We make warehouse trucks for small and mid-sized warehouses and sell them through dealers. The dealers are asking for a driverless pallet stacker that fetches, carries and stacks pallets in aisles where people also walk.

1. It lifts 1,400 kg, with the load centre 600 mm from the fork heels.
2. Pallets are 1,000 mm wide and 1,200 mm long, entered from the 1,000 mm side. They have 100 mm clear under the deck and no bottom boards. The two openings are 300 mm wide, either side of a 150 mm centre block.
3. It sets pallets down on the floor and on racks up to 1,400 mm high. The floor under the racks is clear to 200 mm. It raises a full load at 100 mm/s or more.
4. It stays within 1,100 mm wide, 2,000 mm long and 2,500 mm high, at any lift height.
5. It weighs no more than 900 kg empty, for upper floors and goods lifts.
6. It turns within a radius of 1,750 mm and drives at 1.3 m/s or more unladen.
7. It runs on 24 V, like our dealers' chargers, for 10 hours on a charge, and charges with nobody present.
8. It finds its way without wires or tape in the floor.
9. It meets ISO 3691-4. A person can stop it by hand from the front and from both sides. The load stays up if a hose or the power fails.
10. It works indoors on dry concrete that is uneven by up to 5 mm.
11. We expect to sell 400 a year. It is a middle-priced truck: cost matters, but a failure at a customer's site costs our dealers more.
12. Dealers' mechanics must reach the drive tyre and gear oil with hand tools, without taking out the drive.

**Design reasoning**

**What the brief asks of the structure**

The payload weighs 1,400 × 9.81 = 13.7 kN and puts 13.7 × 0.6 = 8.2 kN m on the fork heels. On a 1,400 mm rack the pallet's deck is 1,500 mm up, so the forks must rise beyond that. I set their travel at 90 to 1,600 mm.

**Design decisions**

1. **Carry the load between the wheels.** A counterbalanced truck would pivot about wheels under the heels. With 1,150 mm forks, a 2,000 mm truck has 850 mm behind them. Even with all its mass at the tail it would need 1,400 × 600 / 850 = 988 kg just to balance, over the 900 kg limit. Two low legs under the forks avoid this, as the pallets are open below.

2. **Fit leg and fork into 90 mm.** Each leg is a closed box of 12 mm S355 plate, 102 wide and 62 high. A loaded leg bears about 6.1 kN at its wheels, 967 mm from its root: 5.9 kN m on 53,800 mm³, or 110 MPa. The fork is a 190 mm wide inverted channel over the leg. Two 25 mm ribs in each fork pass the leg with 4 mm to spare and carry the bending round the heel. Each rib takes 2.06 kN m on a 25 × 70 section, about 100 MPa. No weld lies on the ribs' tension side round the heel.

3. **Keep the mast below the lidar while driving.** A one-stage mast would fit under 2,500 mm, but would stand about 2,230 mm high all the time, in the navigation lidar's view. The two-stage mast is about 1,545 mm high when lowered, and the lidar looks over it from a post.

4. **Push near the mast's sides.** Two 38 mm plunger rams stand 600 mm apart, and two leaf chains double their 755 mm stroke. Each sheave pulls down with about 15.1 kN, 88 mm inboard of its ram. That bends the 40 × 40 mast head to about 125 MPa. One central ram would put the lever at 212 mm and the stress at 300 MPa, too near S355's yield. Carriage and inner mast are estimated at 140 and 89 kg, so the rams need (2 × 1,540 + 89) × 9.81 / 2,268 mm² = 137 bar. The relief valve opens at 155 bar.

5. **Guide the mast on rollers.** The payload acts 737 mm from the mast's middle. On carriage rollers 535 mm apart that makes 9.5 kN each, against 34 kN static for the bearings.

6. **Steer the wheel that drives.** Two fixed driven wheels would need swivelling wheels at the other end, and these don't fit inside the legs. One 230 mm wheel drives and steers through ±110°. Its motor stands upright on the steering axis. Lying along the axle it would reach about 300 mm out, while the bay walls stand at 199.
   - Traction: rolling takes about 2,200 × 9.81 × 0.02 = 432 N, or 50 N m. The 5 N m motor gives 92 N m through 20:1.
   - Steering: turning the tyre on the spot takes about 0.7 × 7,000 × 0.085 / 4 = 104 N m. The 1.27 N m motor gives 232 N m through 215:1. The reducer then delivers 38 N m, against its rated 50.
   - A slewing bearing of 135 kN static carries the wheel's load of about 7 kN.

7. **Stand on three supports.** The drive wheel and two rocking bogies follow an uneven floor without twisting the frame. Two sprung castors steady the front. Each presses with 2 × 29 × 18 = 1,044 N, and 5 mm of floor changes that by 290 N. Their stops allow 11 mm each way. The springs are then 51 to 73 mm long, against 80 mm free and about 40 mm closed, and the wheel stays 15 mm clear of its fork.

8. **See people, and stop.** Two safety scanners sit in the front corners, and a swept-back apron lets their fields meet over the bumper. A pressure-sensitive edge runs round the bumper. Stop buttons are on the panel and on both sides. The spring-applied brake gives 8 × 20 / 0.115 = 1,391 N at the tyre, about 0.20 g if the empty truck weighs only 700 kg. Gear losses raise the stop to 0.20 / 0.92 = 0.22 g. The truck's centre of mass is estimated 265 mm behind the drive wheel and 550 mm up with the forks down, so it should tip at about 265 / 550 = 0.48 g. Raising the forks fully lifts that centre by (140 × 1,510 + 89 × 755) / 700 = 398 mm, and the truck should then tip at 265 / 948 = 0.28 g. A 16 N m brake would stop it at 0.44 g, too near the first limit and beyond the second. The drive's own ramp is set no steeper than 0.22 g. On the brake alone the loaded truck slows at 1,391 / 2,200 = 0.63 m/s² and needs 1.5² / (2 × 0.63) = 1.8 m from 1.5 m/s, so the scanners' fields are set for that and the reaction time, loaded or not.

9. **Hold the load.** A check valve holds the oil, and a burst valve in each cylinder's foot closes if a hose fails.

10. **Lead cables past moving parts.** The traction motor's leads make one free turn about the steering axis. The forks' leads hang in an energy chain. A tee in the middle of the bulkhead feeds both rams.

**Making 400 a year**

- Chassis, carriage and forks: laser-cut S355 and S235, bent on the brake where needed, and welded. The volume is too low for press tools, so pieces are flat or simply bent.
- Mast uprights: sawn from rolled channel.
- Gear housing and wheel hub: sand-cast ductile iron, with machining stock on the working faces.
- Covers: vacuum-formed 4 mm ABS with 3° draft, which needs only a one-sided mould.
- Rollers, pins and shafts: turned; the mast rollers, the rams and the wheel shaft are then ground where bearings or seals run. Spur gears that carry load are hobbed and hardened.
- Bought: motors, brake, reducer, bevel set, bearings, load wheels, tyre, castors, hydraulic pack, battery, sensors, and controls other than one small input and output board.

**Assembly and service**

1. Weld and coat the chassis with its legs and outer mast; fit the hose tee, bogies and castors.
2. Build the drive unit aside, lift it in from below and bolt it through the deck.
3. Stand the cylinders in place; lower in the inner mast with its carriage.
4. Fit the pack, battery and electrical plate.
5. Fit the skirt, scanners, bumper, post and covers.

For service, the lower cover comes off first, with four M6 screws; four M8 screws then free the skirt. With the wheel steered to 90°, its six screws face forward; steered the other way, the oil's drain and level plugs do.

**Check against the brief**

1. Payload: static strength met, with nominal stresses up to 125 MPa against a yield of 345. Life isn't shown: the heel's inside radius, stressed above 100 MPa, and the welds of legs and mast head need a fatigue sum, then a test.
2. Pallets: met. Forks are 690 mm over both, in openings of 750, and 90 mm high when lowered. The ribs reach 77 mm below the fork top, inside the 100 mm.
3. Lift: height met at 1,600 mm; the legs, 82 mm high, pass under the racks' 200. Speed: 116 mm/s takes 1.8 kW in the oil, before the pump's losses, against the pump motor's 2.5, to be tested.
4. Size: met, inside 1,100 × 2,000 × 2,500 mm. Width is 992 mm over the side lamps, length 1,795 mm over the bumper, or about 1,830 mm over the parked pendant's cord, and height 2,260 mm at full lift.
5. Mass: estimated at 700 to 800 kg, to be weighed.
6. Turning: met, under 1,750 mm, at 1,547 mm over the bumper, or about 1,570 mm over the pendant's cord. Speed: 1.5 m/s, to be tested.
7. Energy: 24 V met. 24 × 180 / 10 allows 432 W on average. Controls and brake take about 210 W, so 10 hours depends on the duty, to be asked of the buyer and tested: rolling loaded at 1.5 m/s alone takes 432 × 1.5 = 648 W. Side contact bars allow unattended charging, at a station not designed yet.
8. Navigation: lidar, to be tested on site.
9. Safety: stop buttons met by layout. Load holding isn't shown until the burst valves' closing flow is set above the lowering flow and tested. ISO 3691-4 not met while no safety-rated sensor watches the forks' way, and to be tested once one does; sideways stability with the load raised is still to be worked out.
10. Floor: not yet shown. Castors move ±11 mm, and each bogie wheel ±3.7 mm. With a castor and the opposite leg both 5 mm up, the castor needs about 8 mm, and 2 mm more as the tyre wears between shims: 10 mm in all. The last 1 mm must take the tyre's squash under load, which is to be calculated.
11. Cost: not costed; it needs quotes for 400 a year and a target price.
12. Service: access met; the time is to be tested.

Weak spots, all still open:
- No scanner faces the forks' way, so the truck creeps at 0.3 m/s forks first and sounds a warning. It can still crush someone against a rack, so a safety-rated sensor must watch that way and stop it; its view past a pallet is to be worked out, and it adds cost.
- Above a fork height of about 1,410 mm the mast head rises into the lidar's view. The post must be 100 mm taller, which makes the truck 2,337 mm high.
- The motor's peak torque loads the bevel teeth to an estimated 1,420 MPa, and a stop on the brake alone to 1,140 MPa. Case-hardened teeth endure about 1,500, and load factors aren't counted, so the gear maker must confirm their life or the peak must come down.
- Only 4 mm of steel remains behind each cylinder's seat in the upper mast tie. It needs a sum for the side load.

The model below has no safety-rated sensor toward the forks. I won't release it until it has one and the open points are settled.

design.py (build123d, millimetres) builds the pieces and their assembly, and ends with product, the parts list, where each made piece names the folder of its shop programs. Its other words: bodies: what moves as one, the first standing still; joins: how the copies of a body hold; joints: a tree, each at 0 in the pose drawn; stops: copies that meet at the end of a range; couples: gears, screws, belts and cables; rolls: how it runs on the floor; springs: their two ends; cables: drawn only; order: each copy with the way it comes from, and how far; show: about six seconds of the product at work; along: threaded on before the wire is fixed; carries: the load of its use; yearly: how many are made in a year; spec: the ratings, loads, sizes and flows of such a product; drives: what moves each axis; tools: tool points with their payload; unit: two parts of one bought reducer or screw. Part 1 of 6:

FILE: design.py
"""Driverless pallet stacker, 1,400 kg: x across, +y from the cover's front to the fork tips, z up."""

import functools
import math

from build123d import *


def sin(degrees):
    return math.sin(math.radians(degrees))


def cos(degrees):
    return math.cos(math.radians(degrees))


def tan(degrees):
    return math.tan(math.radians(degrees))


def polar(radius, degrees, x=0):
    return (x + radius * cos(degrees), radius * sin(degrees))


SIDES = (-1, 1)
EDGE_BREAK = 0.3  # on the cut edges of the large plates that a hand meets
PITCH = {3: 0.5, 4: 0.7, 5: 0.8, 6: 1, 8: 1.25, 10: 1.5, 12: 1.75, 16: 2}
CLEAR = {3: 3.4, 4: 4.5, 5: 5.5, 6: 6.6, 8: 9, 10: 11, 12: 13.5}
HEAD = {3: 5.5, 4: 7, 5: 8.5, 6: 10, 8: 13, 10: 16, 12: 18}  # ISO 4762
WASHERS = {5: (5.3, 10, 1), 6: (6.4, 12, 1.6), 8: (8.4, 16, 1.6)}  # ISO 7089
NUTS = {"ISO7040 M5": (8, 4.7), "ISO4032 M6": (10, 5.2), "ISO7040 M6": (10, 5.2), "ISO4032 M8": (13, 6.8), "ISO7040 M8": (13, 6.8), "ISO4032 M14x1.5": (21, 12.8)}

# Covers
COVER_HALF, COVER_FRONT, COVER_BACK = 450, 5, 190
COVER_LOW, COVER_TOP, COVER_WALL, COVER_DRAFT = 320, 1597, 4, 3
BOW_R, CROWN_R, SHOULDER_R, CORNER_R = 1800, 4500, 88, 70
BOW_Y = COVER_FRONT + BOW_R
LEAN_FROM, LEAN_R = 1200, 850
SEAM, SEAM_GAP, SEAM_R = [(262, 1175), (368, 1114)], 3, 30
SHIELD, SHIELD_DEPTH, SHIELD_FADE, SHIELD_FLARE = [(208, 585), (242, 1160)], 8, 1085, 72
SCOOP, SCOOP_FLARE, SCOOP_BLEND, SCOOP_RIM = [(142, -146), (296, -82), (318, 300)], 42, 12, 14
WELL, WELL_DEPTH, WELL_FLARE = [(126, -102), (239, -59), (256, 112)], 4, 72
COVER_WINDOW = (-112, 208, 1356, 1502)  # behind the panel
COVER_SCREW_Y, LOWER_SCREWS, UPPER_SCREWS = 168, (387, 1048), (1190, 1400)
TAB = (40, 50, 6)
PEG_D, PEG_OFF, PEG_NOTCH = 16, 7, 2  # with its screws out, a cover hangs by two pegs on its upper tabs

# Control panel, in its own leaning plane
PANEL_Y, PANEL_Z, PANEL_LEAN, PANEL_T = 116, 1425, 18, 2.5
PANEL = Plane((0, PANEL_Y, PANEL_Z), (1, 0, 0), (0, -cos(PANEL_LEAN), sin(PANEL_LEAN)))
PANEL_OUTLINE = [(122, -94), (231, -53), (246, 94)]
PANEL_SCREWS = [(s * x, y) for s in SIDES for x, y in ((233, 83), (219, -43))]
SCREEN, SCREEN_CUT, SCREEN_AT = (204, 146), (190, 132), (4, 3)
STOP_AT, KEY_AT, RESET_AT, BUTTON_HOLE = (143, 12), (180, 52), (180, -40), 22.3  # IEC 60947-5-1 D22
PENDANT_AT, PENDANT_HEAD, PENDANT_NECK, PENDANT_CRANK = (-158, 0), (104, 122, 38), 36, 13
CRADLE_T = 2

# Chassis
SHEET, SIDE_IN, SIDE_FRONT = 5, 441, COVER_BACK + 2
SIDE_OUT = SIDE_IN + SHEET
SKIRT_LOW, SKIRT_INSET, SKIRT_CORNER, SKIRT_FLAT, SKIRT_END = 50, 7, 66, 10, 222
SKIRT_HALF, SKIRT_SCREWS = SIDE_IN - 1, (165, 305)  # the skirt unbolts, for the tyre, the oil plugs and the steering gears
NOTCH_X, NOTCH_LOW, NOTCH_HIGH = 303, 195, 230
APRON, APRON_LOW, APRON_TOP, LEDGE_BACK = [(NOTCH_X, 97), (90, 17)], 63, 135, 12  # swept back, so that the scanners' fields meet over the bumper
SCAN_SLOT = (336, 82, 130)  # through it a scanner watches the flank
WALL_Y, BULKHEAD_T, BULKHEAD_TOP = 352, 8, 530
BULKHEAD_Y = WALL_Y - BULKHEAD_T
DECK_Z, DECK_T = 337.5, 12
SHELF_Z, SHELF_FRONT = 705, 75
ROOF_Z, ROOF_T = 1515, 8
ROOF_SETBACK, JOGGLE_Z = 26, 1410  # the back panel steps forward, so that the mast head keeps 28 from it and from the roof: room for fingers, ISO 13854
SIDE_TOP, SIDE_BACK, WING_TOP, WING_BACK = 1545, 400, 925, 570
SIDE_STOP, SIDE_LAMP, VENT = (232, 1268), (290, 1437), (317, 1082)
EYE_AT, EYE_BOSS = (411, 302), (36, 47)  # tapped for DIN 580 M16
CHARGE_AT, CHARGE_PAD, CHARGE_BAR, CHARGE_PITCH = (268, 545), (136, 150, 12), (96, 36, 8), 56  # on the right side
CHARGE_SCREWS, CHARGE_STUDS, CHARGE_SLEEVE = (112, 126), 60, (18, 24)
LEFT_WAY, RIGHT_WAY, DECK_WAY, SEAT_WAY, BULKHEAD_WAY, FORK_WAY_Z = (-217, 295), (410, 285), (410, 255), (400, 318), (120, 378), 1265  # cable ways
SHELF_OPENING, FORK_OPENING, DECK_OPENING, CAP_OPENING, BUSH_HOLE = (44, 84, 12), (44, 24, 11), (36,), (30,), 20
BUMPER_T, BUMPER_HALF, BUMPER_FRONT, BUMPER_BOW, BUMPER_CORNER, BUMPER_END = 6, 470, -20, 2400, 60, 340
EDGE_PROUD, EDGE_H, EDGE_LIP = 20, 28, 8
LUG, FRONT_LUG_Y, LUG_YS = (28, 40), 99, (225, 310)
SOUNDER_AT = (-120, 1070)
SCANNER_AT, SCANNER_HOLES, SCANNER_SCREWS = (391, 121), 60, [(372, 195), (420, 195)]
CASTOR_AT, CASTOR_H, CASTOR_D, CASTOR_TRAIL, CASTOR_HOLES = (308, 243), 151, 100, 38, (60, 80)
CASTOR_PIVOT, CASTOR_SWING, CASTOR_PLATE_T = (-35, -96), 8.7, 10  # the wheel rises and falls 11
CASTOR_SPRING, SPRING_X, SPRING_TOP = (4.5, 32, 62), 46, -25  # wire, outside and fitted length; 80 free, so each castor bears 1,040 N and the tyre the rest
SHIM_T, SHIMS = 2, 3  # taken out one by one as the tyre wears
SEAT_Z = CASTOR_H + SHIMS * SHIM_T

# Legs: closed boxes, each with a head for its bogie
FORK_X, LEG_LOW, LEG_TOP, LEG_END, LEG_T, LEG_GAP, CROSS_T = 250, 18, 80, 1600, 12, 78, 20
LEG_W, LEG_HEAD = LEG_GAP + 2 * LEG_T, (1300, 12, 82)
LOAD_WHEEL_D, LOAD_WHEEL_W, WHEEL_SPACER, AXLE_D = 80, 70, 2, 20
BOGIE_Y, BOGIE_REACH, BOGIE_HORN, BOGIE_H, BOGIE_TILT, BOGIE_BUSH = 1485, 53, 104, 44, 4, (23, 11.5, 30)
BOGIE_IN, BOGIE_STOP = LOAD_WHEEL_W / 2 + WHEEL_SPACER, round(LOAD_WHEEL_D / 2 + BOGIE_HORN * sin(BOGIE_TILT), 1)
BOX_END = BOGIE_Y - BOGIE_HORN - 6
BAY_X, BAY_T, BAY_NOTCH, BAY_SWEEP = FORK_X - LEG_W / 2, LEG_T, (78, 145), (150, 270)  # each bay wall stands in line with its leg's inner bar
BASE_T = 15
BASE_Z = LEG_TOP + BASE_T

# Mast; heights are those with the forks down; the stroke, and all below the sheaves
STROKE, MAST_OUT = 755, 245
CHANNEL_W, CHANNEL_H, CHANNEL_T, INNER_L, OUTER_L = 100, 45, 12, 1400, 1450
MAST_Y, INNER_X, MAST_GAP = 468, 355, 5
BASE_SCREWS = [(s * 40, MAST_Y + 10) for s in SIDES]  # for the height encoder
MAST_FRONT, MAST_BACK = MAST_Y - CHANNEL_W / 2, MAST_Y + CHANNEL_W / 2
OUTER_X = INNER_X + MAST_GAP + CHANNEL_H
INNER_Z, INNER_ROLLERS, CARRIAGE_ROLLERS = 100, (140, 740), (140, 675)  # 10 kN on each roller at rated load
INNER_TIES, INNER_TIE = (200, 900), (70, 10)
HEAD_Z, HEAD_T = 1452, 40
SEAT_TIE_Z, ANCHOR_TIE_Z, TIE_T, STAY_X, STAY_T = 510, 1190, 20, 258, 8
ROLLER_D, STUB_D, STUB_SPIGOT, STUB_SEAT, STUB_COLLAR, STUB_L = 75.4, 25, 16, 6, 10, 32
ROLLER_W, ROLLER_EASE = 32, (2, 0.2)  # the tread falls away at both ends, so that no edge bears
PAD_T, PAD_SPIGOT, PAD_SHIMS = 3.5, 12, 2  # 0 to 4 shims of 1 mm set each pad to its track, and take up its wear
CARRIAGE_STOP_Z = round(CARRIAGE_ROLLERS[1] + STROKE + ROLLER_D / 2) + 10
MAST_BEARING, MAST_SEAT = (25, 52, 18), 51.98  # NUP2205, in an N7 seat
CHAIN_X, SHEAVE_Y, SHEAVE_Z, CHAIN_R, SHEAVE_W, SHEAVE_GAP, SHEAVE_CHEEK_T = 212, 430, 1388, 50, 50, 54, 8
LOOP_X, LOOP_Y, LOOP_R, LOOP_Z = 70, 403, 38, 365  # the forks' leads hang in an energy chain
LOOP_ENDS, LOOP_WAY, LOOP_SCREWS, LOOP_BRACKET_H = [(LOOP_X, LOOP_Y), (LOOP_X, LOOP_Y + 2 * LOOP_R)], (28, 16), 52, 30
RAM_X, RAM_Y, RAM_D, TUBE_D, TUBE_WALL = 300, 383, 38, 57, 5
TUBE_SEAT = TUBE_D + 1
FOOT_H, FOOT_PLUG, GUIDE_L, GLAND_NECK, GLAND_HEAD, GLAND_THREAD = 20, 8, 25, 35, 40, 50
BLEED_Z, ROD_SEAL_Z, WIPER_Z = 7, 14, 31
SEAL_BORE, GROOVE_D, GROOVE_TOP, O_RING_W, BACK_UP_T = GLAND_THREAD + 1, GLAND_THREAD - 3, -1.5, 3.3, 1.4  # the back-up ring lies on the dry side, and shuts the gap behind the O-ring
GROOVE_LOW = GROOVE_TOP - BACK_UP_T - O_RING_W
TUBE_Z = SEAT_TIE_Z + FOOT_H
GUIDE_Z = TUBE_Z + FOOT_PLUG
GLAND_Z = GUIDE_Z + GUIDE_L + STROKE + GLAND_NECK
GUIDE_FLAT = 21.5
G38 = (16.66, 1.337)  # G 3/8 oil port
UNION, BURST_L, ELBOW_H, ARM_PORT, TEE_STEM, TEE_Y = 18, 28, 18, 35, 26, 372  # ISO 8434-1 12L, M18 x 1.5
HOSE_Z, TEE_HOLE = SEAT_TIE_Z - 30 - BURST_L - ELBOW_H, UNION + 0.5

FORK_TOP, FORK_W, FORK_H, FORK_L, FORK_BEND = 90, 190, 55, 1150, 10
HEEL_Y, FACE_T, CARRIAGE_TOP = 605, 8, 720
FACE_Y, FORK_TIP = HEEL_Y - FACE_T, HEEL_Y + FORK_L
RIB_T, RIB_OFF, RIB_Y, RIB_TOP, RIB_END = 25, 67.5, MAST_BACK + 5, 400, LEG_HEAD[0] - 10
HEEL_R, HEEL_LOW, BAR_T, NOSE_HALF = 35, 13, 12, 44
HEEL_FREE_Y, HEEL_FREE_Z, HEEL_RELIEF, HEEL_COPE = HEEL_Y + 300, 220, 2, 35  # round the heel, fork, plate, cheeks and foot bar stand clear of each rib's tension side: no weld lies there
CHEEK_T, CHEEK_X = 15, INNER_X - CHANNEL_H - MAST_GAP
ANCHOR_BAR_T, HEEL_SWITCH_Z, NOSE_H, NOSE_L, LEAD_WAY = 20, 135, 34, 95, (146, 538)
CONDUIT, CONDUIT_AT, CONDUIT_Y = (8, 1), (FORK_X - FORK_W / 2 + SHEET + 4, 62), (HEEL_Y + 5, LEG_END + 10)  # tube and wall; inside the fork's inboard flange
PAYLOAD, LOAD_CENTRE = 1400, 600
RATED_BAR, RELIEF_BAR = 150, 155  # the payload stands on 137 bar, so the sealed relief valve lets no more than 115% of it be lifted

# Drive unit, about the steering axis
STEER_Y, STEER_RANGE = 183, 110
WHEEL_D, WHEEL_W, HUB_D, HUB_WEB, HUB_PCD, HUB_PILOT, HUB_LEAD = 230, 85, 180, 12, 70, 48, 20
AXLE_Z = WHEEL_D / 2
DRIVE_PLATE = (370, 310, 15)
PLATE_Z = DECK_Z - DRIVE_PLATE[2]
DRIVE_SCREWS = [(i * 55, j * 137.5) for i in (-3, -1, 1, 3) for j in SIDES]
DRIVE_DOWELS = [(s * 110, s * 137.5) for s in SIDES]
SLEW, SLEW_INNER_R, SLEW_OUTER_R = (115, 240, 28), 69.5, 108.5
SLEW_PILOT, SLEW_RECESS, PLATE_HOLE = SLEW[1] + 0.15, 3, 186  # the recess centres the bearing, and so the ring gear, within 0.1 of both pinions
SLEW_TOP = PLATE_Z + SLEW_RECESS
SLEW_Z, SLEW_ANGLES = SLEW_TOP - SLEW[2], [22.5 + 45 * k for k in range(8)]
STEER_MODULE, RING_TEETH, PINION_TEETH, REDUCER_RATIO = 2, 123, 20, 35
PINION_R, PINION_ANGLE = STEER_MODULE * (RING_TEETH + PINION_TEETH) / 2, 160
RING_Z, RING_W, LID_T, PINION_H = 277, 16, 12, 38
ENCODER_SHAFT, ENCODER_HUB, CROSS_PIN, CROSS_PIN_Z = 10, 25, (3, 24), PINION_H - 9
LID_Z = RING_Z - LID_T
REDUCER_H, REDUCER_PILOT, REDUCER_R, ENCODER_PILOT, ENCODER_R, SERVO_R = 95, 40, 26, 36, 24, 35
CARRIER_D, CARRIER_H, CARRIER_PILOT, CARRIER_LOW, NEEDLE, CARRIER_BEARING = 66, 30, 42, 41.5, (28, 35, 20), (25, 37, 7)  # HK2820 and 6805 take the pinion's side load
PINION_Z, PINION_SEAT, PINION_L, PINION_SOCKET = RING_Z - 1, 75, 86.5, 31
STOP_POST_AT, STOP_POST_D = polar(148, 142), 24  # the housing's nose meets them at 111.8 degrees
GEAR_MODULE, MOTOR_TEETH, GEAR_TEETH, GEAR_Z, GEAR_W, MOTOR_SHAFT = 1.25, 25, 100, 248, 15, 16
UPRIGHT_X = GEAR_MODULE * (MOTOR_TEETH + GEAR_TEETH) / 2
BEVEL_MODULE, BEVEL_TEETH, CROWN_TEETH, BEVEL_W, BEVEL_SHIFT = 2.25, 12, 60, 22, 0.4
FLANGE_R, TRAY_R, TRAY_ROOM, TRAY_FLOOR, CORE_STOCK = 104, 77.5, 65, 243, 2  # the walls round both large gears are milled
LID_SCREWS = [polar(92, s * a) for s in SIDES for a in (62, 118, 160)]
LID_DOWELS = [polar(92, s * 90) for s in SIDES]  # a round pin places lid and ring gear, and a diamond pin clocks them
LID_PIN, LID_PIN_SEAT, DIAMOND_D, DIAMOND_LAND = (8, 36), 12, 7.96, 2  # its two lands let the holes' distance differ by 0.07 either way
DIAMOND_SHANK, DIAMOND_COLLAR, COLLAR_RECESS = (8.02, 10), (11, 2), (12, 2.2)  # p6 in H7; the lid traps the collar in its recess
NOSE_SCREWS = [polar(71, a, UPRIGHT_X) for a in (-45, 0, 45)]
UPRIGHT_SEAT_Z, UPRIGHT_CORE, AXLE_CORE = 194, 44, 46
SNOUT_X, SEAL_X, OUTER_CUP_X, INNER_CUP_X, CHAMBER_X, CASE_X = -16, -7, 10, 32, 52, 112
CHAMBER_D, CASE_D, CASE_PILOT, CASE_PCD, CASE_COVER_T = 140, 170, 143, 156, 8
CASE_SPIGOT, DRAIN_AT, BREATHER_Z, BREATHER_L = 7, (-56, 0), 6.5, 10
FILLER_D, FILLER_Z, FILLER_ANGLE = 10, 257, 22.5  # the oil stands at this hole's lower lip, 5 up the motor pinion's teeth
CROWN_SHIM, PINION_SHIM, END_SHIM = 1, 1, 0.5  # chosen at assembly: two set the bevel pair's mesh, the third the play of the upright shaft's bearings
TAPER, LOWER_TAPER, UPPER_TAPER = (30, 55, 17, 17, 13), (25, 52, 16.25, 15, 13), (15, 35, 11.75, 11, 10)  # 32006, 30205, 30202: bore, outside, and widths of the whole, the cone and the cup
UPPER_CUP_Z, GREASE_RING_T = RING_Z - END_SHIM, 0.3
GEAR_BORE, GEAR_PRESS, GEAR_HUB, UPRIGHT_KEY = 22, 0.025, (38, 18), (6, 6, 32)  # the fit alone carries the motor's peak of 50 N m; the key alone would bear 70 MPa
GEAR_HUB_LOW, GEAR_HUB_TOP = GEAR_Z - GEAR_HUB[1], UPPER_CUP_Z - UPPER_TAPER[2] - GREASE_RING_T
UPRIGHT_KEYWAY, UPRIGHT_KEY_X, UPRIGHT_KEY_Z = 2.8, GEAR_BORE / 2 - 3.5, GEAR_HUB_LOW + 0.5 + UPRIGHT_KEY[2] / 2
CUP_SEAT, SHAFT_PILOT, TYRE_SEAT = TAPER[1] - 0.04, HUB_PILOT - 0.06, HUB_D + 0.09
CROWN_X, CROWN_HUB, CROWN_SEAT = INNER_CUP_X + TAPER[2] + CROWN_SHIM, 39, 7
SPLINE_MODULE, SPLINE_TEETH, SPLINE_PLAY, SPLINE_L = 0.8, 35, 0.05, 20  # involute; its flanks bear 23 MPa at the motor's peak
SPLINE_END = CROWN_X + CROWN_HUB - 2
SPLINE_X = SPLINE_END - SPLINE_L
ADAPTER_T, MOTOR_SIDE, MOTOR_H, MOTOR_PILOT, MOTOR_R = 18, 130, 140, 110, 72.5
ADAPTER_D, ADAPTER_BORE = 166, 96
MOTOR_Z = SLEW_TOP + ADAPTER_T
MOTOR_SOCKETS = [(MOTOR_SIDE / 2 + 18, 19 * k) for k in range(-2, 3)]  # three phases, the encoder and the safety encoder
BRAKE_H, BRAKE_SCREWS = 48.4, [polar(56, a) for a in (30, 150, 270)]
LOOM_D, LOOM_R, LOOM_TOP = 22, 85, 645  # the motor's six leads make one free turn about the steering axis, from clip to clip
CLIP_W, CLIP_T, CLIP_LINER, CLIP_REACH = 15, 1, 1.8, 20.5
CLIP_H = LOOM_D / 2 + CLIP_LINER + CLIP_T
LOOM_LOW = MOTOR_Z + MOTOR_H + BRAKE_H + SHEET + CLIP_H
BACKLASH, TIGHT = 0.1, 0.012  # between teeth; of a bearing on its shaft

# Post
POST_W, POST_D, POST_WALL, POST_Y, POST_TOP, POST_FOOT_T = 120, 80, 3, 258, 2057, 8
POST_Z, POST_FRONT = ROOF_Z + POST_FOOT_T, POST_Y - POST_D / 2
POST_SCREWS = [(s * 82, POST_Y + t * 36) for s in SIDES for t in SIDES]
CAP_T, THIN = 6, 2.5
CAP_Z = POST_TOP + CAP_T
LIDAR_Y, LIDAR_Z, LIDAR_HOLES, LEVEL_T = 160, 2120, 50, 6
LEVEL_SCREWS = [(0, LIDAR_Y + 68), *[(s * 63, LIDAR_Y - 38) for s in SIDES]]
GUARD_HALF, GUARD_FRONT, GUARD_BACK, GUARD_H, GUARD_EAR, GUARD_SLOT = 86, 98, 232, 67, 100, (42, 6)
ANTENNA_AT = (141, 315)
ARM_Y, ARM_Z, ARM_L, ARM_W, ARM_ROOT, ARM_TIP, ARM_HOLE = 245, 2024, 215, 42, 48, 16, (35, -19)
YOKE_GAP, YOKE_H, YOKE_T, YOKE_REACH, PROJECTOR_W = 96, 26, 4, 62, 88
FRONT_LAMP_Z, SIDE_TILT, FRONT_TILT = 2008, 32, 30
POST_WAY_Z, FRONT_WAY_Z, SOCKET_Z, GROMMET_HOLE = 2040, 2040, 1752, 20

# Battery, hydraulic pack and electrics
BATTERY, BATTERY_AT, CLAMP_SPAN = (560, 240, 340), (90, 220), 592
BATTERY_TOP = SHELF_Z + BATTERY[2]
PACK_AT, PACK_BLOCK, PACK_HOLES, PUMP_HOLES, PACK_PORT = (-320, 250), (150, 50), 124, 104, 106
TANK_D, TANK_WALL, TANK_SCREW_Z, TANK_SPIGOT = 130, 3, -16, 26
NECK_AT, NECK_D, NECK_Z, NECK_TOP, NECK_THREAD = (-96, -30), 26, 28, 60, 12  # the tank is filled and breathes through this neck
NECK_BORE, NECK_DROP_X = 14, -38
RACK, RACK_Z, RACK_SPACER = (790, 400, 5), 1295, 30
RACK_Y = WALL_Y - SHEET - RACK_SPACER - RACK[2]
RACK_SCREWS = [*[(s * 380, z) for s in SIDES for z in (-185, 90)], (0, -185), (0, 36)]
UNITS = {  # middle on the plate; width, height and depth
    "Main fuse": ((-325, -125), (40, 90, 36)), "Main contactor": ((-245, -115), (56, 80, 62)), "Traction drive": ((-80, -115), (190, 110, 56)),
    "Steering drive": ((115, -115), (110, 100, 42)), "Converter": ((280, -115), (110, 96, 38)), "Navigation computer": ((-255, 105), (190, 120, 56)),
    "Network switch": ((-100, 105), (60, 110, 52)), "Safety controller": ((66, 105), (200, 100, 64)), "Control fuse box": ((-325, -5), (56, 40, 34)),
    "Steering fuse": ((-235, -5), (56, 40, 34)), "Fuse block": ((-125, -5), (100, 70, 36)), "Precharge module": ((-10, -5), (60, 44, 30)),
    "Brake relay": ((190, -5), (46, 70, 40))}
SOCKETS = {  # the lower and the upper row
    "Main fuse": ("in", "out"), "Main contactor": ("in, coil", "out"), "Fuse block": ("pump, traction", "in, steering, precharge"), "Steering fuse": ("out", "in"), "Control fuse box": ("in", "key, precharge"),
    "Precharge module": ("out", "in, coil"), "Traction drive": ("U, V, W, minus, encoder, brake", "plus, bus in, logic, torque off, bus out"),
    "Steering drive": ("motor, encoder, minus, plus", "bus in, logic, torque off, angle, bus out"), "Brake relay": ("in, out", "coils, read-back"),
    "Converter": ("minus, plus, traction, steering", "computer, switch, safety, screen, board"),
    "Navigation computer": ("supply, battery, bus, network", "screen, lidar, pendant"), "Network switch": ("computer, supply, safety", "left antenna, right antenna"),
    "Safety controller": ("network, contactor, left scanner, edge, speed, angle, precharge, traction, left tip, right tip, steering, motor angle, height, right scanner",
                          "left stop, pump, valve, sounder, enable, supply, mode, panel stop, reset, pump request, valve request, brake, brake read-back, right stop")}
UNIT_EAR = 12
BOARD, BOARD_AT, BOARD_LIFT, BOARD_PLUG_H = (150, 100, 1.6), (275, 105), 10, 8.6
BOARD_HOLES = [(i * 70, j * 45) for i in (-1, 0, 1) for j in SIDES]
BOARD_INPUTS, BOARD_OUTPUTS = ("left heel", "right heel", "zero"), ("projectors", "left lamp", "right lamp", "valve", "pump")
BOARD_PLUGS = {name: (x, s * 42) for s, names in zip(SIDES, (("bus", *BOARD_INPUTS), ("supply", *BOARD_OUTPUTS))) for x, name in zip((-54, -35, -16, 16, 35, 54), names)}


# ---------------------------------------------------------------- sketches and features that several pieces share

UP, DOWN = (Align.CENTER, Align.CENTER, Align.MIN), (Align.CENTER, Align.CENTER, Align.MAX)


def both_sides(half):
    return [*half, *((-p[0], *p[1:]) for p in reversed(half))]


def mirrored(*points):
    return [(s * p[0], *p[1:]) for s in SIDES for p in points]


def grid(across, along, x=0, y=0):
    return [(x + i * across / 2, y + j * along / 2) for i in SIDES for j in SIDES]


def outline(points, radius=0, mode=Mode.ADD):
    """A polygon; a corner's third number, or else radius, rounds it."""
    with BuildSketch() as face:
        Polygon(*[p[:2] for p in points], align=None)
        for p in points:
            if r := (p[2] if len(p) > 2 else radius):
                fillet(face.vertices().sort_by_distance((p[0], p[1], 0))[0], r)
    return add(face.sketch if face.face().normal_at().Z > 0 else -face.face(), mode=mode)


def span(x0, x1, y0, y1, radius=0, mode=Mode.ADD):
    return outline([(x0, y0), (x1, y0), (x1, y1), (x0, y1)], radius, mode)


def holes(points, d):
    with Locations(*points):
        Circle(d / 2, mode=Mode.SUBTRACT)


def opening(size, grow=0, mode=Mode.SUBTRACT):
    """A cable way: (diameter,) or (width, height, corner radius)."""
    if len(size) == 1:
        Circle(size[0] / 2 + grow, mode=mode)
    else:
        RectangleRounded(size[0] + 2 * grow, size[1] + 2 * grow, size[2] + grow, mode=mode)


def rod(d, z0, z1, at=(0, 0), mode=Mode.ADD):
    with Locations((*at, min(z0, z1))):
        Cylinder(d / 2, abs(z1 - z0), align=UP, mode=mode)


def block(x0, x1, y0, y1, z0, z1, mode=Mode.ADD):
    with Locations(((x0 + x1) / 2, (y0 + y1) / 2, (z0 + z1) / 2)):
        Box(abs(x1 - x0), abs(y1 - y0), abs(z1 - z0), mode=mode)


def section(*points):
    """The half section of a round piece through (diameter, z); a third number chamfers that corner."""
    corners = [Vector(p[0] / 2, p[1]) for p in points]
    path = []
    for k, (p, corner) in enumerate(zip(points, corners)):
        near = (corners[k - 1], corners[(k + 1) % len(corners)])
        path += [corner + (n - corner).normalized() * p[2] for n in near] if len(p) > 2 else [corner]
    with BuildSketch(Plane.XZ) as half:
        Polygon(*path, align=None)
    return half.sketch


def strip(points, t, r):
    """The section of a bent sheet whose middle runs through points; r is the inside radius."""
    with BuildLine() as middle:
        FilletPolyline(*points, radius=r + t / 2)
    flanks = [flank(e, way * t / 2) for way in SIDES for e in middle.edges()]
    ends = [Edge.make_line(*(Vector(p) + (Vector(q) - Vector(p)).normalized().cross(Vector(0, 0, way)) * t / 2 for way in SIDES)) for p, q in (points[:2], points[:-3:-1])]
    face = Face(Wire.combine(flanks + ends)[0])
    return add(face if face.normal_at().Z > 0 else -face)


def flank(edge, distance):
    points = [edge @ k + (edge % k).cross(Vector(0, 0, distance)) for k in (0, 0.5, 1)]
    return Edge.make_line(points[0], points[2]) if edge.geom_type == GeomType.LINE else Edge.make_three_point_arc(*points)


def blind_thread(d, depth, pitch=None):
    """What a drill and a tap take away, down from z = 0."""
    pitch = pitch or PITCH[d]
    core, bottom = round(d - pitch + 0.001, 1), -depth - 3 * pitch
    with BuildPart() as hole:
        revolve(section((0, 0), (d, 0), (d, -depth), (core, -depth), (core, bottom), (0, bottom - 0.3 * core)), Axis.Z)
    return hole.part


def at(point, way=(0, 0, 1), x=None):
    return Plane(point, x, way).location if x else Plane(point, z_dir=way).location


def flank_points(module, teeth, shift=0, thin=BACKLASH, top=1):
    """An involute flank from its foot to the tip, as (radius, degrees from the tooth's middle)."""
    r = module * teeth / 2
    base, root, tip = r * cos(20), r - module * (1.25 - shift), r + module * (top + shift)
    half = (module * (math.pi / 2 + 2 * shift * tan(20)) - thin) / 2 / r + tan(20) - math.radians(20)
    foot = max(base, root + 0.25 * module)
    radii = [foot + (tip - foot) * (k / 4) ** 1.4 for k in range(5)]
    return root, [(q, math.degrees(half - math.tan(math.acos(base / q)) + math.acos(base / q))) for q in radii]


def toothed(module, teeth, inside=0, thin=BACKLASH, top=1):
    """The outline of a spur gear or a spline, with a tooth on +x."""
    root, side = flank_points(module, teeth, thin=thin, top=top)
    heel = min(side[0][1] + math.degrees(0.15 * module / root), 170 / teeth)
    with BuildSketch() as face:
        edges = []
        for a in (360 * k / teeth for k in range(teeth)):
            rising, falling = ([polar(r, a + s * w) for r, w in side] for s in SIDES)
            edges += [Edge.make_line(polar(root, a - heel), rising[0]), Edge.make_spline([Vector(p) for p in rising]), Edge.make_line(rising[-1], falling[-1]),
                      Edge.make_spline([Vector(p) for p in falling[::-1]]), Edge.make_line(falling[0], polar(root, a + heel)),
                      Edge.make_line(polar(root, a + heel), polar(root, a + 360 / teeth - heel))]
        add(Face(Wire(edges), [Wire.make_circle(inside / 2)] if inside else []))
    return face.sketch


def bevel_tooth(teeth, mate, shift):
    """One straight bevel tooth on +x; the apex is the origin and the wheel lies along +z."""
    angle, cone = math.degrees(math.atan2(teeth, mate)), BEVEL_MODULE * math.hypot(teeth, mate) / 2
    root, side = flank_points(BEVEL_MODULE, teeth / cos(angle), shift, 2 * BACKLASH, 0.9)
    points = [Vector(r * sin(w), r * cos(w) - BEVEL_MODULE * teeth / cos(angle) / 2) for r, w in [(root - 0.8, side[0][1]), *side]]
    way = Vector(sin(angle), 0, cos(angle))
    with BuildPart() as tooth:
        for reach in (cone - BEVEL_W, cone):
            with BuildSketch(Plane(way * reach, (0, -1, 0), way)):
                with BuildLine():
                    heel, *curve = (p * reach / cone for p in points)
                    Polyline((0, heel.Y), heel, curve[0])
                    Spline(*curve)
                    Line(curve[-1], (0, curve[-1].Y))
                    mirror(about=Plane.YZ)
                make_face()
        loft(ruled=True)
    return tooth.part


def bevel_root(teeth, mate, shift, inward):
    """(diameter, z) on a bevel wheel's root cone, so far in from the heel."""
    angle, cone = math.degrees(math.atan2(teeth, mate)), BEVEL_MODULE * math.hypot(teeth, mate) / 2
    deep, share = BEVEL_MODULE * (1.25 - shift), 1 - inward / cone
    return (2 * share * (cone * sin(angle) - deep * cos(angle)), share * (cone * cos(angle) + deep * sin(angle)))


def hub_keyway(bore, width, deep, z0, z1):
    block(0, bore / 2 + deep, -width / 2, width / 2, z0, z1, Mode.SUBTRACT)


def keyseat(width, length, floor, z):
    """A DIN 6885 seat on the +x side of a shaft along z."""
    with BuildSketch(Plane.YZ.offset(floor)) as seat:
        with Locations((0, z)):
            SlotOverall(length, width, rotation=90)
    extrude(seat.sketch, amount=width, mode=Mode.SUBTRACT)


# ---------------------------------------------------------------- covers and control panel


def bowed(side):
    """A side view, swung about the upright axis of the front's bow."""
    swing = Axis((0, BOW_Y, 0), (0, 0, 1))
    with BuildPart() as bow:
        revolve(side.rotate(swing, -20), swing, 40)
    return bow.part


def front_view(grow):
    """The covers' outline from the front, with its crown and shoulders."""
    with BuildSketch() as view:
        with Locations((0, COVER_TOP - CROWN_R)):
            Circle(CROWN_R + grow)
        Rectangle(2 * (COVER_HALF + grow), 2 * COVER_TOP, align=(Align.CENTER, Align.MIN), mode=Mode.INTERSECT)
        fillet(view.vertices().group_by(Axis.Y)[-1], SHOULDER_R + grow)
    return view.sketch


def hull(inset):
    front, foot, rear = COVER_FRONT + inset, COVER_LOW - 80, COVER_BACK + 130
    with BuildSketch(Plane.YZ) as side:
        with BuildLine():
            upright = Line((front, foot), (front, LEAN_FROM))
            lean = JernArc(upright @ 1, (0, 1), LEAN_R - inset, -33)
            Polyline(lean @ 1, (rear + 50, (lean @ 1).Y), (rear + 50, foot), upright @ 0)
        make_face()
    with BuildPart() as body:
        with BuildSketch(Plane.XZ.offset(-rear)):
            add(front_view((rear - COVER_BACK) * tan(COVER_DRAFT) - inset / cos(COVER_DRAFT)))
        extrude(amount=rear + 10, taper=COVER_DRAFT)
        add(bowed(side.sketch), mode=Mode.INTERSECT)
        face = body.faces().filter_by(lambda f: f.normal_at().Y < -0.7)
        fillet([e for e in face.edges() if sum(e in f.edges() for f in face) == 1 and e.center().Z > foot + 1], CORNER_R - inset)
    return body.part


def hollow(half, plane, depth, flare, blend, inset):
    """A flared pocket that stands on a plane."""
    with BuildPart() as pocket:
        for height in (-inset, depth):
            with BuildSketch(plane.offset(height)):
                Polygon(*both_sides(half), align=None)
                if grow := height * tan(flare) + inset / cos(flare):
                    offset(amount=grow, kind=Kind.INTERSECTION)
        loft(ruled=True)
        if blend:
            fillet(pocket.edges() - pocket.faces().sort_by(Axis(plane.origin, plane.z_dir))[-1].edges(), blend + inset)
    return pocket.part


@functools.cache
def skin(inset):
    """The body under both covers, so far inside their face."""
    fade = SHIELD_DEPTH / (SHIELD_FADE - SHIELD[0][1])
    with BuildSketch(Plane.YZ) as side:
        Polygon(*[(COVER_FRONT + inset + (SHIELD_FADE - z) * fade, z) for z in (COVER_LOW, LEAN_FROM)], (-60, LEAN_FROM), (-60, COVER_LOW), align=None)
    with BuildPart() as shield:  # a shallow recess that fades out upward
        for y in (45, -5):
            with BuildSketch(Plane.XZ.offset(-y)):
                outline(both_sides(SHIELD), 10)
                offset(amount=(46 - y) * tan(SHIELD_FLARE) + inset / cos(SHIELD_FLARE))
        loft(ruled=True)
        add(bowed(side.sketch), mode=Mode.INTERSECT)
    with BuildPart() as body:
        add(hull(inset))
        add(hollow(SCOOP, PANEL.offset(WELL_DEPTH), 90, SCOOP_FLARE, SCOOP_BLEND, inset), mode=Mode.SUBTRACT)
        fillet(body.edges(Select.NEW), SCOOP_RIM - inset)
        add(hollow(WELL, PANEL, 2 * WELL_DEPTH, WELL_FLARE, 0, inset), mode=Mode.SUBTRACT)
        add(shield.part, mode=Mode.SUBTRACT)
    return body.part


def cover_view(edge, lift):
    """One cover from the front: between the seam and its other edge."""
    (x0, z0), (x1, z1) = SEAM
    with BuildSketch(Plane.XZ) as view:
        outline(both_sides([(x0, z0 + lift, SEAM_R + lift), (x1, z1 + lift, SEAM_R - lift), (COVER_HALF + 50, z1 + lift), (COVER_HALF + 50, edge)]))
    return view.sketch


def cover_window():
    with BuildSketch(Plane.XZ) as view:
        span(*COVER_WINDOW, 10)
    return view.sketch


def cover_screws(heights, inset=0):
    x = COVER_HALF - (COVER_BACK - COVER_SCREW_Y) * tan(COVER_DRAFT)
    return [at((s * x, COVER_SCREW_Y, z), (s * cos(COVER_DRAFT), -sin(COVER_DRAFT), 0), (sin(COVER_DRAFT) * s, cos(COVER_DRAFT), 0)) * Pos(0, 0, -inset) for s in SIDES for z in heights]


@functools.cache
def make_lower_cover():
    with BuildPart() as cover:
        extrude(cover_view(COVER_LOW, -SEAM_GAP / 2), amount=COVER_BACK, dir=(0, 1, 0))
        add(skin(0), mode=Mode.INTERSECT)
        add(skin(COVER_WALL), mode=Mode.SUBTRACT)
        with Locations(*cover_screws(LOWER_SCREWS)):
            Cylinder(CLEAR[6] / 2, 20, mode=Mode.SUBTRACT)
    return cover.part


@functools.cache
def make_upper_cover():
    with BuildPart() as cover:
        extrude(cover_view(COVER_TOP + 50, SEAM_GAP / 2), amount=COVER_BACK, dir=(0, 1, 0))
        add(skin(0), mode=Mode.INTERSECT)
        add(skin(COVER_WALL), mode=Mode.SUBTRACT)
        extrude(cover_window(), amount=COVER_BACK, dir=(0, 1, 0), mode=Mode.SUBTRACT)
        with Locations(*cover_screws(UPPER_SCREWS)):
            Cylinder(CLEAR[6] / 2, 20, mode=Mode.SUBTRACT)
        with Locations(*[PANEL.location * Pos(p) for p in PANEL_SCREWS]):
            Cylinder(CLEAR[5] / 2, 20, mode=Mode.SUBTRACT)
    return cover.part


def make_cover_peg():
    with BuildPart() as peg:
        rod(PEG_D, 0, TAB[2])
    return peg.part


def make_control_panel():
    with BuildPart() as panel:
        with BuildSketch():
            outline(both_sides(PANEL_OUTLINE), 4)
            with Locations(SCREEN_AT):
                RectangleRounded(*SCREEN_CUT, 1, mode=Mode.SUBTRACT)
            holes([STOP_AT, KEY_AT, RESET_AT], BUTTON_HOLE)
            holes(PANEL_SCREWS, CLEAR[5])
        extrude(amount=PANEL_T)
    return panel.part


def make_pendant_cradle():  # behind the pendant
    t, deep = CRADLE_T, PENDANT_HEAD[2] + 1
    with BuildPart() as cradle:
        with BuildSketch(Plane.YZ):
            strip([(60, t / 2), (-t / 2, t / 2), (-t / 2, deep + 1.5 * t), (14, deep + 1.5 * t)], t, t)
        extrude(amount=36, both=True)
        with BuildSketch(Plane.XZ.offset(20)):
            outline(both_sides([(PENDANT_NECK / 2 + 2, 8, 6), (PENDANT_NECK / 2 + 2, 80)]))
        extrude(amount=-50, mode=Mode.SUBTRACT)
    return cradle.part


# ---------------------------------------------------------------- chassis: one weldment with the legs and the outer mast


def skirt_plan():
    """The skirt's bow: its radius, half its angle, and the middle of its right corner."""
    r = BOW_R - SKIRT_INSET
    angle = math.degrees(math.asin((SKIRT_HALF - SKIRT_CORNER) / math.hypot(r - SKIRT_CORNER, SKIRT_FLAT)) - math.atan2(SKIRT_FLAT, r - SKIRT_CORNER))
    return r, angle, Vector(SKIRT_HALF - SKIRT_CORNER, BOW_Y - (r - SKIRT_CORNER) * cos(angle) + SKIRT_FLAT * sin(angle))


def skirt_face(inset, end):
    r, angle, corner = skirt_plan()
    out = Vector(sin(angle), -cos(angle))
    with BuildSketch() as plan:
        with BuildLine():
            bow = CenterArc((0, BOW_Y), r - inset, -90 - angle, 2 * angle)
            flat = Line(bow @ 1, corner + out * (SKIRT_CORNER - inset))
            bend = CenterArc(corner, SKIRT_CORNER - inset, angle - 90, 90 - angle)
            side = Line(bend @ 1, (SKIRT_HALF - inset, end))
            mirror([flat, bend, side], Plane.YZ)
            Line(side @ 1, (inset - SKIRT_HALF, end))
        make_face()
    return plan.sketch


def skirt_shell():
    r, angle, corner = skirt_plan()
    notch = math.degrees(math.asin(NOTCH_X / r))
    with BuildPart() as skirt:
        with BuildSketch(Plane.XY.offset(APRON_TOP)):
            add(skirt_face(0, SKIRT_END))
            add(skirt_face(SHEET, SKIRT_END + 1), mode=Mode.SUBTRACT)
        extrude(amount=DECK_Z - 1.5 - APRON_TOP)
        for s in SIDES:  # the scanners look out of the corners
            with BuildSketch():
                outline([(0, BOW_Y), (s * 2 * r * sin(notch), BOW_Y - 2 * r * cos(notch)), (s * r, BOW_Y)])
            extrude(amount=NOTCH_LOW, mode=Mode.SUBTRACT)
            with BuildSketch():
                outline([(s * corner.X, corner.Y), (s * (corner.X + 200), corner.Y - 200), (s * (corner.X + 200), corner.Y + 200), (s * corner.X, corner.Y + 200)])
            extrude(amount=NOTCH_HIGH, mode=Mode.SUBTRACT)
    return skirt.part


def skirt_screws(inset=0):
    """On the bow's face, over the lugs that stand on the bay walls."""
    r = BOW_R - SKIRT_INSET
    angle = math.degrees(math.asin((BAY_X + BAY_T + LUG[0] / 2) / (r - SHEET - DECK_T)))
    return [at((s * r * sin(angle), BOW_Y - r * cos(angle), z), (s * sin(angle), -cos(angle), 0), (cos(angle), s * sin(angle), 0)) * Pos(0, 0, -inset) for s in SIDES for z in SKIRT_SCREWS]


def make_skirt():
    with BuildPart() as skirt:
        add(skirt_shell())
        with Locations(*skirt_screws()):
            Cylinder(CLEAR[8] / 2, 3 * SHEET, mode=Mode.SUBTRACT)
    return skirt.part


def make_skirt_apron():
    with BuildPart() as apron:
        with BuildSketch():
            strip(both_sides(APRON), SHEET, 2 * SHEET)
        extrude(amount=APRON_TOP - APRON_LOW)
    return apron.part


def make_skirt_ledge():
    """Closes the skirt from its bow back to the apron."""
    (x0, y0), (x1, y1) = APRON
    with BuildPart() as ledge:
        with BuildSketch():
            outline(both_sides([(x0 - 4, 0), (x0 - 4, y0 + LEDGE_BACK - 2), (x1, y1 + LEDGE_BACK)]))
            add(skirt_face(SHEET, SKIRT_END), mode=Mode.INTERSECT)
        extrude(amount=SHEET)
    return ledge.part


def make_bulkhead():
    with BuildPart() as plate:
        with BuildSketch():
            span(-SIDE_IN, SIDE_IN, LEG_LOW, BULKHEAD_TOP)
            holes([(0, HOSE_Z)], TEE_HOLE)
            holes([BULKHEAD_WAY], BUSH_HOLE)
        extrude(amount=BULKHEAD_T)
    return plate.part


def make_back_panel():
    low, high = SHEET / 2, SHEET / 2 + ROOF_SETBACK
    with BuildPart() as plate:
        with BuildSketch(Plane.YZ):
            strip([(BULKHEAD_TOP, low), (JOGGLE_Z, low), (JOGGLE_Z + ROOF_SETBACK, high), (ROOF_Z - ROOF_T, high)], SHEET, SHEET)
        extrude(amount=SIDE_IN, both=True)
        with BuildSketch():
            with Locations(*[(x, RACK_Z + z) for x, z in RACK_SCREWS]):
                Circle(2.5)
            with Locations(SOUNDER_AT):
                Circle(BUTTON_HOLE / 2)
            with Locations((LOOP_X, FORK_WAY_Z)):
                opening(FORK_OPENING, mode=Mode.ADD)
        extrude(amount=SHEET, mode=Mode.SUBTRACT)
    return plate.part


def side_outline():
    with BuildSketch() as side:
        outline([(SIDE_FRONT, SKIRT_LOW), (WING_BACK, SKIRT_LOW, 15), (WING_BACK, WING_TOP - 80, 60), (WING_BACK - 75, WING_TOP, 60), (SIDE_BACK, WING_TOP, 30),
                 (SIDE_BACK, SIDE_TOP, 20), (SIDE_FRONT + 90, SIDE_TOP, 60), (SIDE_FRONT, ROOF_Z)])
        span(0, *SCAN_SLOT, 10, Mode.SUBTRACT)
        holes([SIDE_STOP, SIDE_LAMP], BUTTON_HOLE)
        with Locations(VENT):
            with GridLocations(0, 15, 1, 12):
                SlotOverall(46, 9, mode=Mode.SUBTRACT)
    return side.sketch


def make_left_side():
    with BuildPart() as plate:
        extrude(side_outline(), amount=SHEET)
    return plate.part


def make_right_side():
    with BuildPart() as plate:
        with BuildSketch():
            add(side_outline())
            with Locations(CHARGE_AT):
                RectangleRounded(92, 96, 10, mode=Mode.SUBTRACT)
            holes(grid(*CHARGE_SCREWS, *CHARGE_AT), 5)
        extrude(amount=SHEET)
    return plate.part


def make_deck():
    with BuildPart() as plate:
        with BuildSketch():
            add(skirt_face(2, SIDE_FRONT))
            span(-SIDE_IN, SIDE_IN, SIDE_FRONT, BULKHEAD_Y)
            span(-146, 160, STEER_Y - 112, STEER_Y + 112, 30, Mode.SUBTRACT)
            x, y = polar(PINION_R, PINION_ANGLE)
            holes([(x, STEER_Y + y)], 90)
            holes([(x, STEER_Y - y)], 70)
            holes([(x, STEER_Y + y) for x, y in DRIVE_SCREWS], CLEAR[12])
            holes([(x, STEER_Y + y) for x, y in DRIVE_DOWELS], 10.2)
            with Locations(*mirrored(DECK_WAY)):
                opening(DECK_OPENING)
        extrude(amount=DECK_T)
    return plate.part


def make_bay_wall():
    """Shuts the steering gears off from the scanners' notches, and props the deck. Its foot sweeps down to the leg's sole, and takes the sole's pull straight through the bulkhead."""
    front = BOW_Y - math.sqrt((BOW_R - SKIRT_INSET - SHEET) ** 2 - (BAY_X + BAY_T) ** 2) + 1
    with BuildPart() as wall:
        with BuildSketch():
            outline([(BAY_NOTCH[0], SKIRT_LOW), (BAY_SWEEP[0], SKIRT_LOW, 150), (BAY_SWEEP[1], LEG_LOW, 150), (BULKHEAD_Y, LEG_LOW), (BULKHEAD_Y, DECK_Z),
                     (front, DECK_Z), (front, BAY_NOTCH[1]), (*BAY_NOTCH, 4)])
        extrude(amount=BAY_T)
    return wall.part


def clamp_rods():
    return [(BATTERY_AT[0] + s * CLAMP_SPAN / 2, BATTERY_AT[1]) for s in SIDES]


def make_shelf():
    lip = SHELF_FRONT + SHEET / 2
    with BuildPart() as shelf:
        with BuildSketch(Plane.YZ):
            strip([(lip, -35), (lip, SHEET / 2), (WALL_Y - SHEET, SHEET / 2)], SHEET, SHEET)
        extrude(amount=SIDE_IN, both=True)
        with BuildSketch(Plane.XY.offset(-50)):
            outline(both_sides([(385, 0), (385, SHELF_FRONT + 30), (SIDE_IN, SIDE_FRONT), (SIDE_IN, WALL_Y)]))
            holes([PACK_AT], TANK_D + 14)
            holes(grid(PACK_HOLES, PACK_HOLES, *PACK_AT), CLEAR[8])
            holes([(PACK_AT[0], PACK_AT[1] - PACK_PORT)], 30)
            holes(clamp_rods(), CLEAR[8])
            with Locations(LEFT_WAY, RIGHT_WAY):
                opening(SHELF_OPENING)
        extrude(amount=100, mode=Mode.INTERSECT)
    return shelf.part


def make_roof():
    with BuildPart() as plate:
        with BuildSketch():
            span(-SIDE_IN, SIDE_IN, SIDE_FRONT, WALL_Y - ROOF_SETBACK)
            with Locations((0, POST_Y)):
                RectangleRounded(POST_W - 24, POST_D - 24, 15, mode=Mode.SUBTRACT)
            holes(POST_SCREWS, 8)
            holes(mirrored(EYE_AT), 20.3)
        extrude(amount=ROOF_T)
    return plate.part


def make_brow():
    with BuildPart() as plate:
        with BuildSketch():
            add(front_view(-COVER_WALL - 3))
            span(-430, 430, ROOF_Z, COVER_TOP, mode=Mode.INTERSECT)
        extrude(amount=THIN)
    return plate.part


def make_eye_boss():
    d, h = EYE_BOSS
    with BuildPart() as boss:
        revolve(section((0, -ROOF_T), (20, -ROOF_T, 1), (20, 0), (d, 0), (d, h, 1), (0, h)), Axis.Z)
        with Locations((0, 0, h)):
            add(blind_thread(16, 31), mode=Mode.SUBTRACT)
    return boss.part


def make_cover_tab():
    back = SIDE_FRONT - COVER_SCREW_Y - 0.5
    with BuildPart() as tab:
        with BuildSketch():
            outline([(back, -TAB[1] / 2), (back, TAB[1] / 2), (back - TAB[0], TAB[1] / 2, 10), (back - TAB[0], -TAB[1] / 2, 10)])
            holes([(0, 0)], 6)
            holes([(PEG_OFF, s * (TAB[1] / 2 - PEG_NOTCH + PEG_D / 2 + 0.5)) for s in SIDES], PEG_D + 1)
        extrude(amount=TAB[2])
    return tab.part

def make_castor_seat():
    with BuildPart() as plate:
        with BuildSketch():
            outline([(240, 175, 20), (SIDE_IN, 175), (SIDE_IN, BULKHEAD_Y), (240, BULKHEAD_Y)])
            holes(grid(*CASTOR_HOLES, *CASTOR_AT), CLEAR[8])
            holes(SCANNER_SCREWS, CLEAR[5])
            holes([SEAT_WAY], BUSH_HOLE)
        extrude(amount=DECK_T)
    return plate.part


def make_castor_shim():
    with BuildPart() as shim:
        with BuildSketch():
            RectangleRounded(85, 104, 8)
            holes(grid(*CASTOR_HOLES), CLEAR[8])
        extrude(amount=SHIM_T)
    return shim.part


def scanner_bracket(s):
    """The roof that a scanner hangs under, with a wing toward the skirt."""
    with BuildPart() as bracket:
        with BuildSketch(Plane.XZ.offset(-72)):
            strip([(s * 312, -48), (s * 312, SHEET / 2), (s * (SIDE_IN + 2), SHEET / 2)], SHEET, SHEET)
        extrude(amount=-140)
        with BuildSketch(Plane.XY.offset(-60)):
            outline([(s * x, *rest) for x, *rest in [(300, 72), (SIDE_IN + 2, 72, 22), (SIDE_IN + 2, 168), (SIDE_IN - 6, 180), (SIDE_IN - 6, 212, 8), (352, 212, 8), (340, 128), (300, 128)]])
            holes(grid(SCANNER_HOLES, SCANNER_HOLES, s * SCANNER_AT[0], SCANNER_AT[1]), CLEAR[5])
            holes([(s * SCANNER_AT[0], SCANNER_AT[1] + 25)], 18)
            holes([(s * x, y) for x, y in SCANNER_SCREWS], 5)
        extrude(amount=100, mode=Mode.INTERSECT)
    return bracket.part


def make_left_scanner_bracket():
    return scanner_bracket(-1)


def make_right_scanner_bracket():
    return scanner_bracket(1)


def lug_places():
    """On the bay walls and along the side plates."""
    return [*[Pos(s * (BAY_X + BAY_T + LUG[0] / 2), FRONT_LUG_Y, SKIRT_LOW) for s in SIDES], *[Pos(s * (SIDE_IN - LUG[0] / 2), y, SKIRT_LOW) for s in SIDES for y in LUG_YS]]


def make_bumper_lug():
    with BuildPart() as lug:
        with BuildSketch():
            Rectangle(*LUG)
            holes([(0, 0)], 8)
        extrude(amount=DECK_T)
    return lug.part


def bumper_rim(grow):
    with BuildSketch() as rim:
        with Locations((0, BUMPER_FRONT + BUMPER_BOW)):
            Circle(BUMPER_BOW + grow)
        span(-BUMPER_HALF - grow, BUMPER_HALF + grow, -100, BUMPER_END, mode=Mode.INTERSECT)
        fillet(rim.vertices().group_by(Axis.Y)[0], BUMPER_CORNER + grow)
    return rim.sketch


def make_bumper_plate():
    with BuildPart() as plate:
        with BuildSketch():
            add(bumper_rim(0))
            outline(both_sides([(100, 34, 40), (170, 72, 20), (184, 122, 12), (411, 150, 30), (411, BUMPER_END + 1)]), mode=Mode.SUBTRACT)
            holes([(p.position.X, p.position.Y) for p in lug_places()], CLEAR[8])
        extrude(amount=BUMPER_T)
    return plate.part


def make_safety_edge():
    with BuildPart() as edge:
        with BuildSketch(Plane.XY.offset(BUMPER_T / 2)):
            add(bumper_rim(EDGE_PROUD))
        extrude(amount=EDGE_H / 2, both=True)
        fillet([e for e in edge.edges() if abs((e % 0).Z) < 0.5 and e.center().Y < BUMPER_END - 1], 11)
        extrude(bumper_rim(-EDGE_LIP), amount=EDGE_H, both=True, mode=Mode.SUBTRACT)
        extrude(bumper_rim(0), amount=BUMPER_T, mode=Mode.SUBTRACT)
    return edge.part


def charge_studs():
    return grid(CHARGE_STUDS, CHARGE_PITCH)


def charge_terminals():
    return [(0, s * CHARGE_PITCH / 2) for s in SIDES]


def make_charge_pad():
    with BuildPart() as pad:
        with BuildSketch():
            RectangleRounded(*CHARGE_PAD[:2], 10)
            holes(grid(*CHARGE_SCREWS), CLEAR[5])
            holes(charge_studs(), CLEAR[6])
            holes(charge_terminals(), CHARGE_SLEEVE[0] + 0.5)
        extrude(amount=CHARGE_PAD[2])
    return pad.part


def make_charge_bar():
    with BuildPart() as bar:
        with BuildSketch():
            RectangleRounded(*CHARGE_BAR[:2], 8)
        extrude(amount=CHARGE_BAR[2])
        with Locations(*mirrored((CHARGE_STUDS / 2, 0, CHARGE_BAR[2]))):
            CounterSinkHole(CLEAR[6] / 2, 6.75, counter_sink_angle=90)
        with Locations((0, 0, CHARGE_BAR[2])):
            CounterSinkHole(CLEAR[8] / 2, 9, counter_sink_angle=90)
    return bar.part


def make_charge_sleeve():
    """Carries the current from the bar through the pad to the lug, and the terminal screw's force with it."""
    d, h = CHARGE_SLEEVE
    with BuildPart() as sleeve:
        revolve(section((CLEAR[8], 0), (d, 0, 0.3), (d, h, 0.3), (CLEAR[8], h)), Axis.Z)
    return sleeve.part


def make_battery_clamp():
    with BuildPart() as clamp:
        with BuildSketch(Plane.YZ):
            strip([(-19, 20), (-19, THIN / 2), (19, THIN / 2), (19, 20)], THIN, THIN)
        extrude(amount=CLAMP_SPAN / 2 + 14, both=True)
        with Locations(*mirrored((CLAMP_SPAN / 2, 0))):
            Hole(CLEAR[8] / 2)
    return clamp.part


def unit_screws(name):
    (x, y), (w, h, _) = UNITS[name]
    return [(x + s * (w + UNIT_EAR) / 2, y) for s in SIDES] if w < 100 else grid(w + UNIT_EAR, h - 24, x, y)


def make_electrical_plate():
    with BuildPart() as plate:
        with BuildSketch():
            RectangleRounded(*RACK[:2], 10)
            holes(RACK_SCREWS, CLEAR[5])
            holes([p for name in UNITS for p in unit_screws(name)], 4)
            holes([(BOARD_AT[0] + x, BOARD_AT[1] + y) for x, y in BOARD_HOLES], 3)
            with Locations((LOOP_X, FORK_WAY_Z - RACK_Z)):
                opening(FORK_OPENING)
        extrude(amount=RACK[2])
    return plate.part


def make_io_board():
    with BuildPart() as board:
        with BuildSketch():
            Rectangle(*BOARD[:2])
            holes(BOARD_HOLES, 3.2)
        extrude(amount=BOARD[2])
    return board.part


# ---------------------------------------------------------------- legs


def make_leg_bar():
    """Its end reaches over the bogie's horn, as a stop."""
    with BuildPart() as bar:
        with BuildSketch():
            outline([(WALL_Y, LEG_LOW), (BOX_END, LEG_LOW), (BOX_END, BOGIE_STOP, 3), (BOX_END + 20, BOGIE_STOP), (BOX_END + 20, LEG_TOP), (WALL_Y, LEG_TOP)])
        extrude(amount=LEG_T)
    return bar.part


def make_leg_top():
    """The sole is the same strip; both run on under the mast to the bulkhead."""
    with BuildPart() as plate:
        with BuildSketch():
            span(-LEG_GAP / 2, LEG_GAP / 2, WALL_Y, BOX_END)
        extrude(amount=LEG_T)
    return plate.part


def set_screw_holes(points, low):
    """M6, from a plate's lower edge up into its pin holes."""
    for x, y in points:
        with Locations(at((x, low, LEG_T / 2), (0, 1, 0))):
            Cylinder(3, y - low, align=UP, mode=Mode.SUBTRACT)
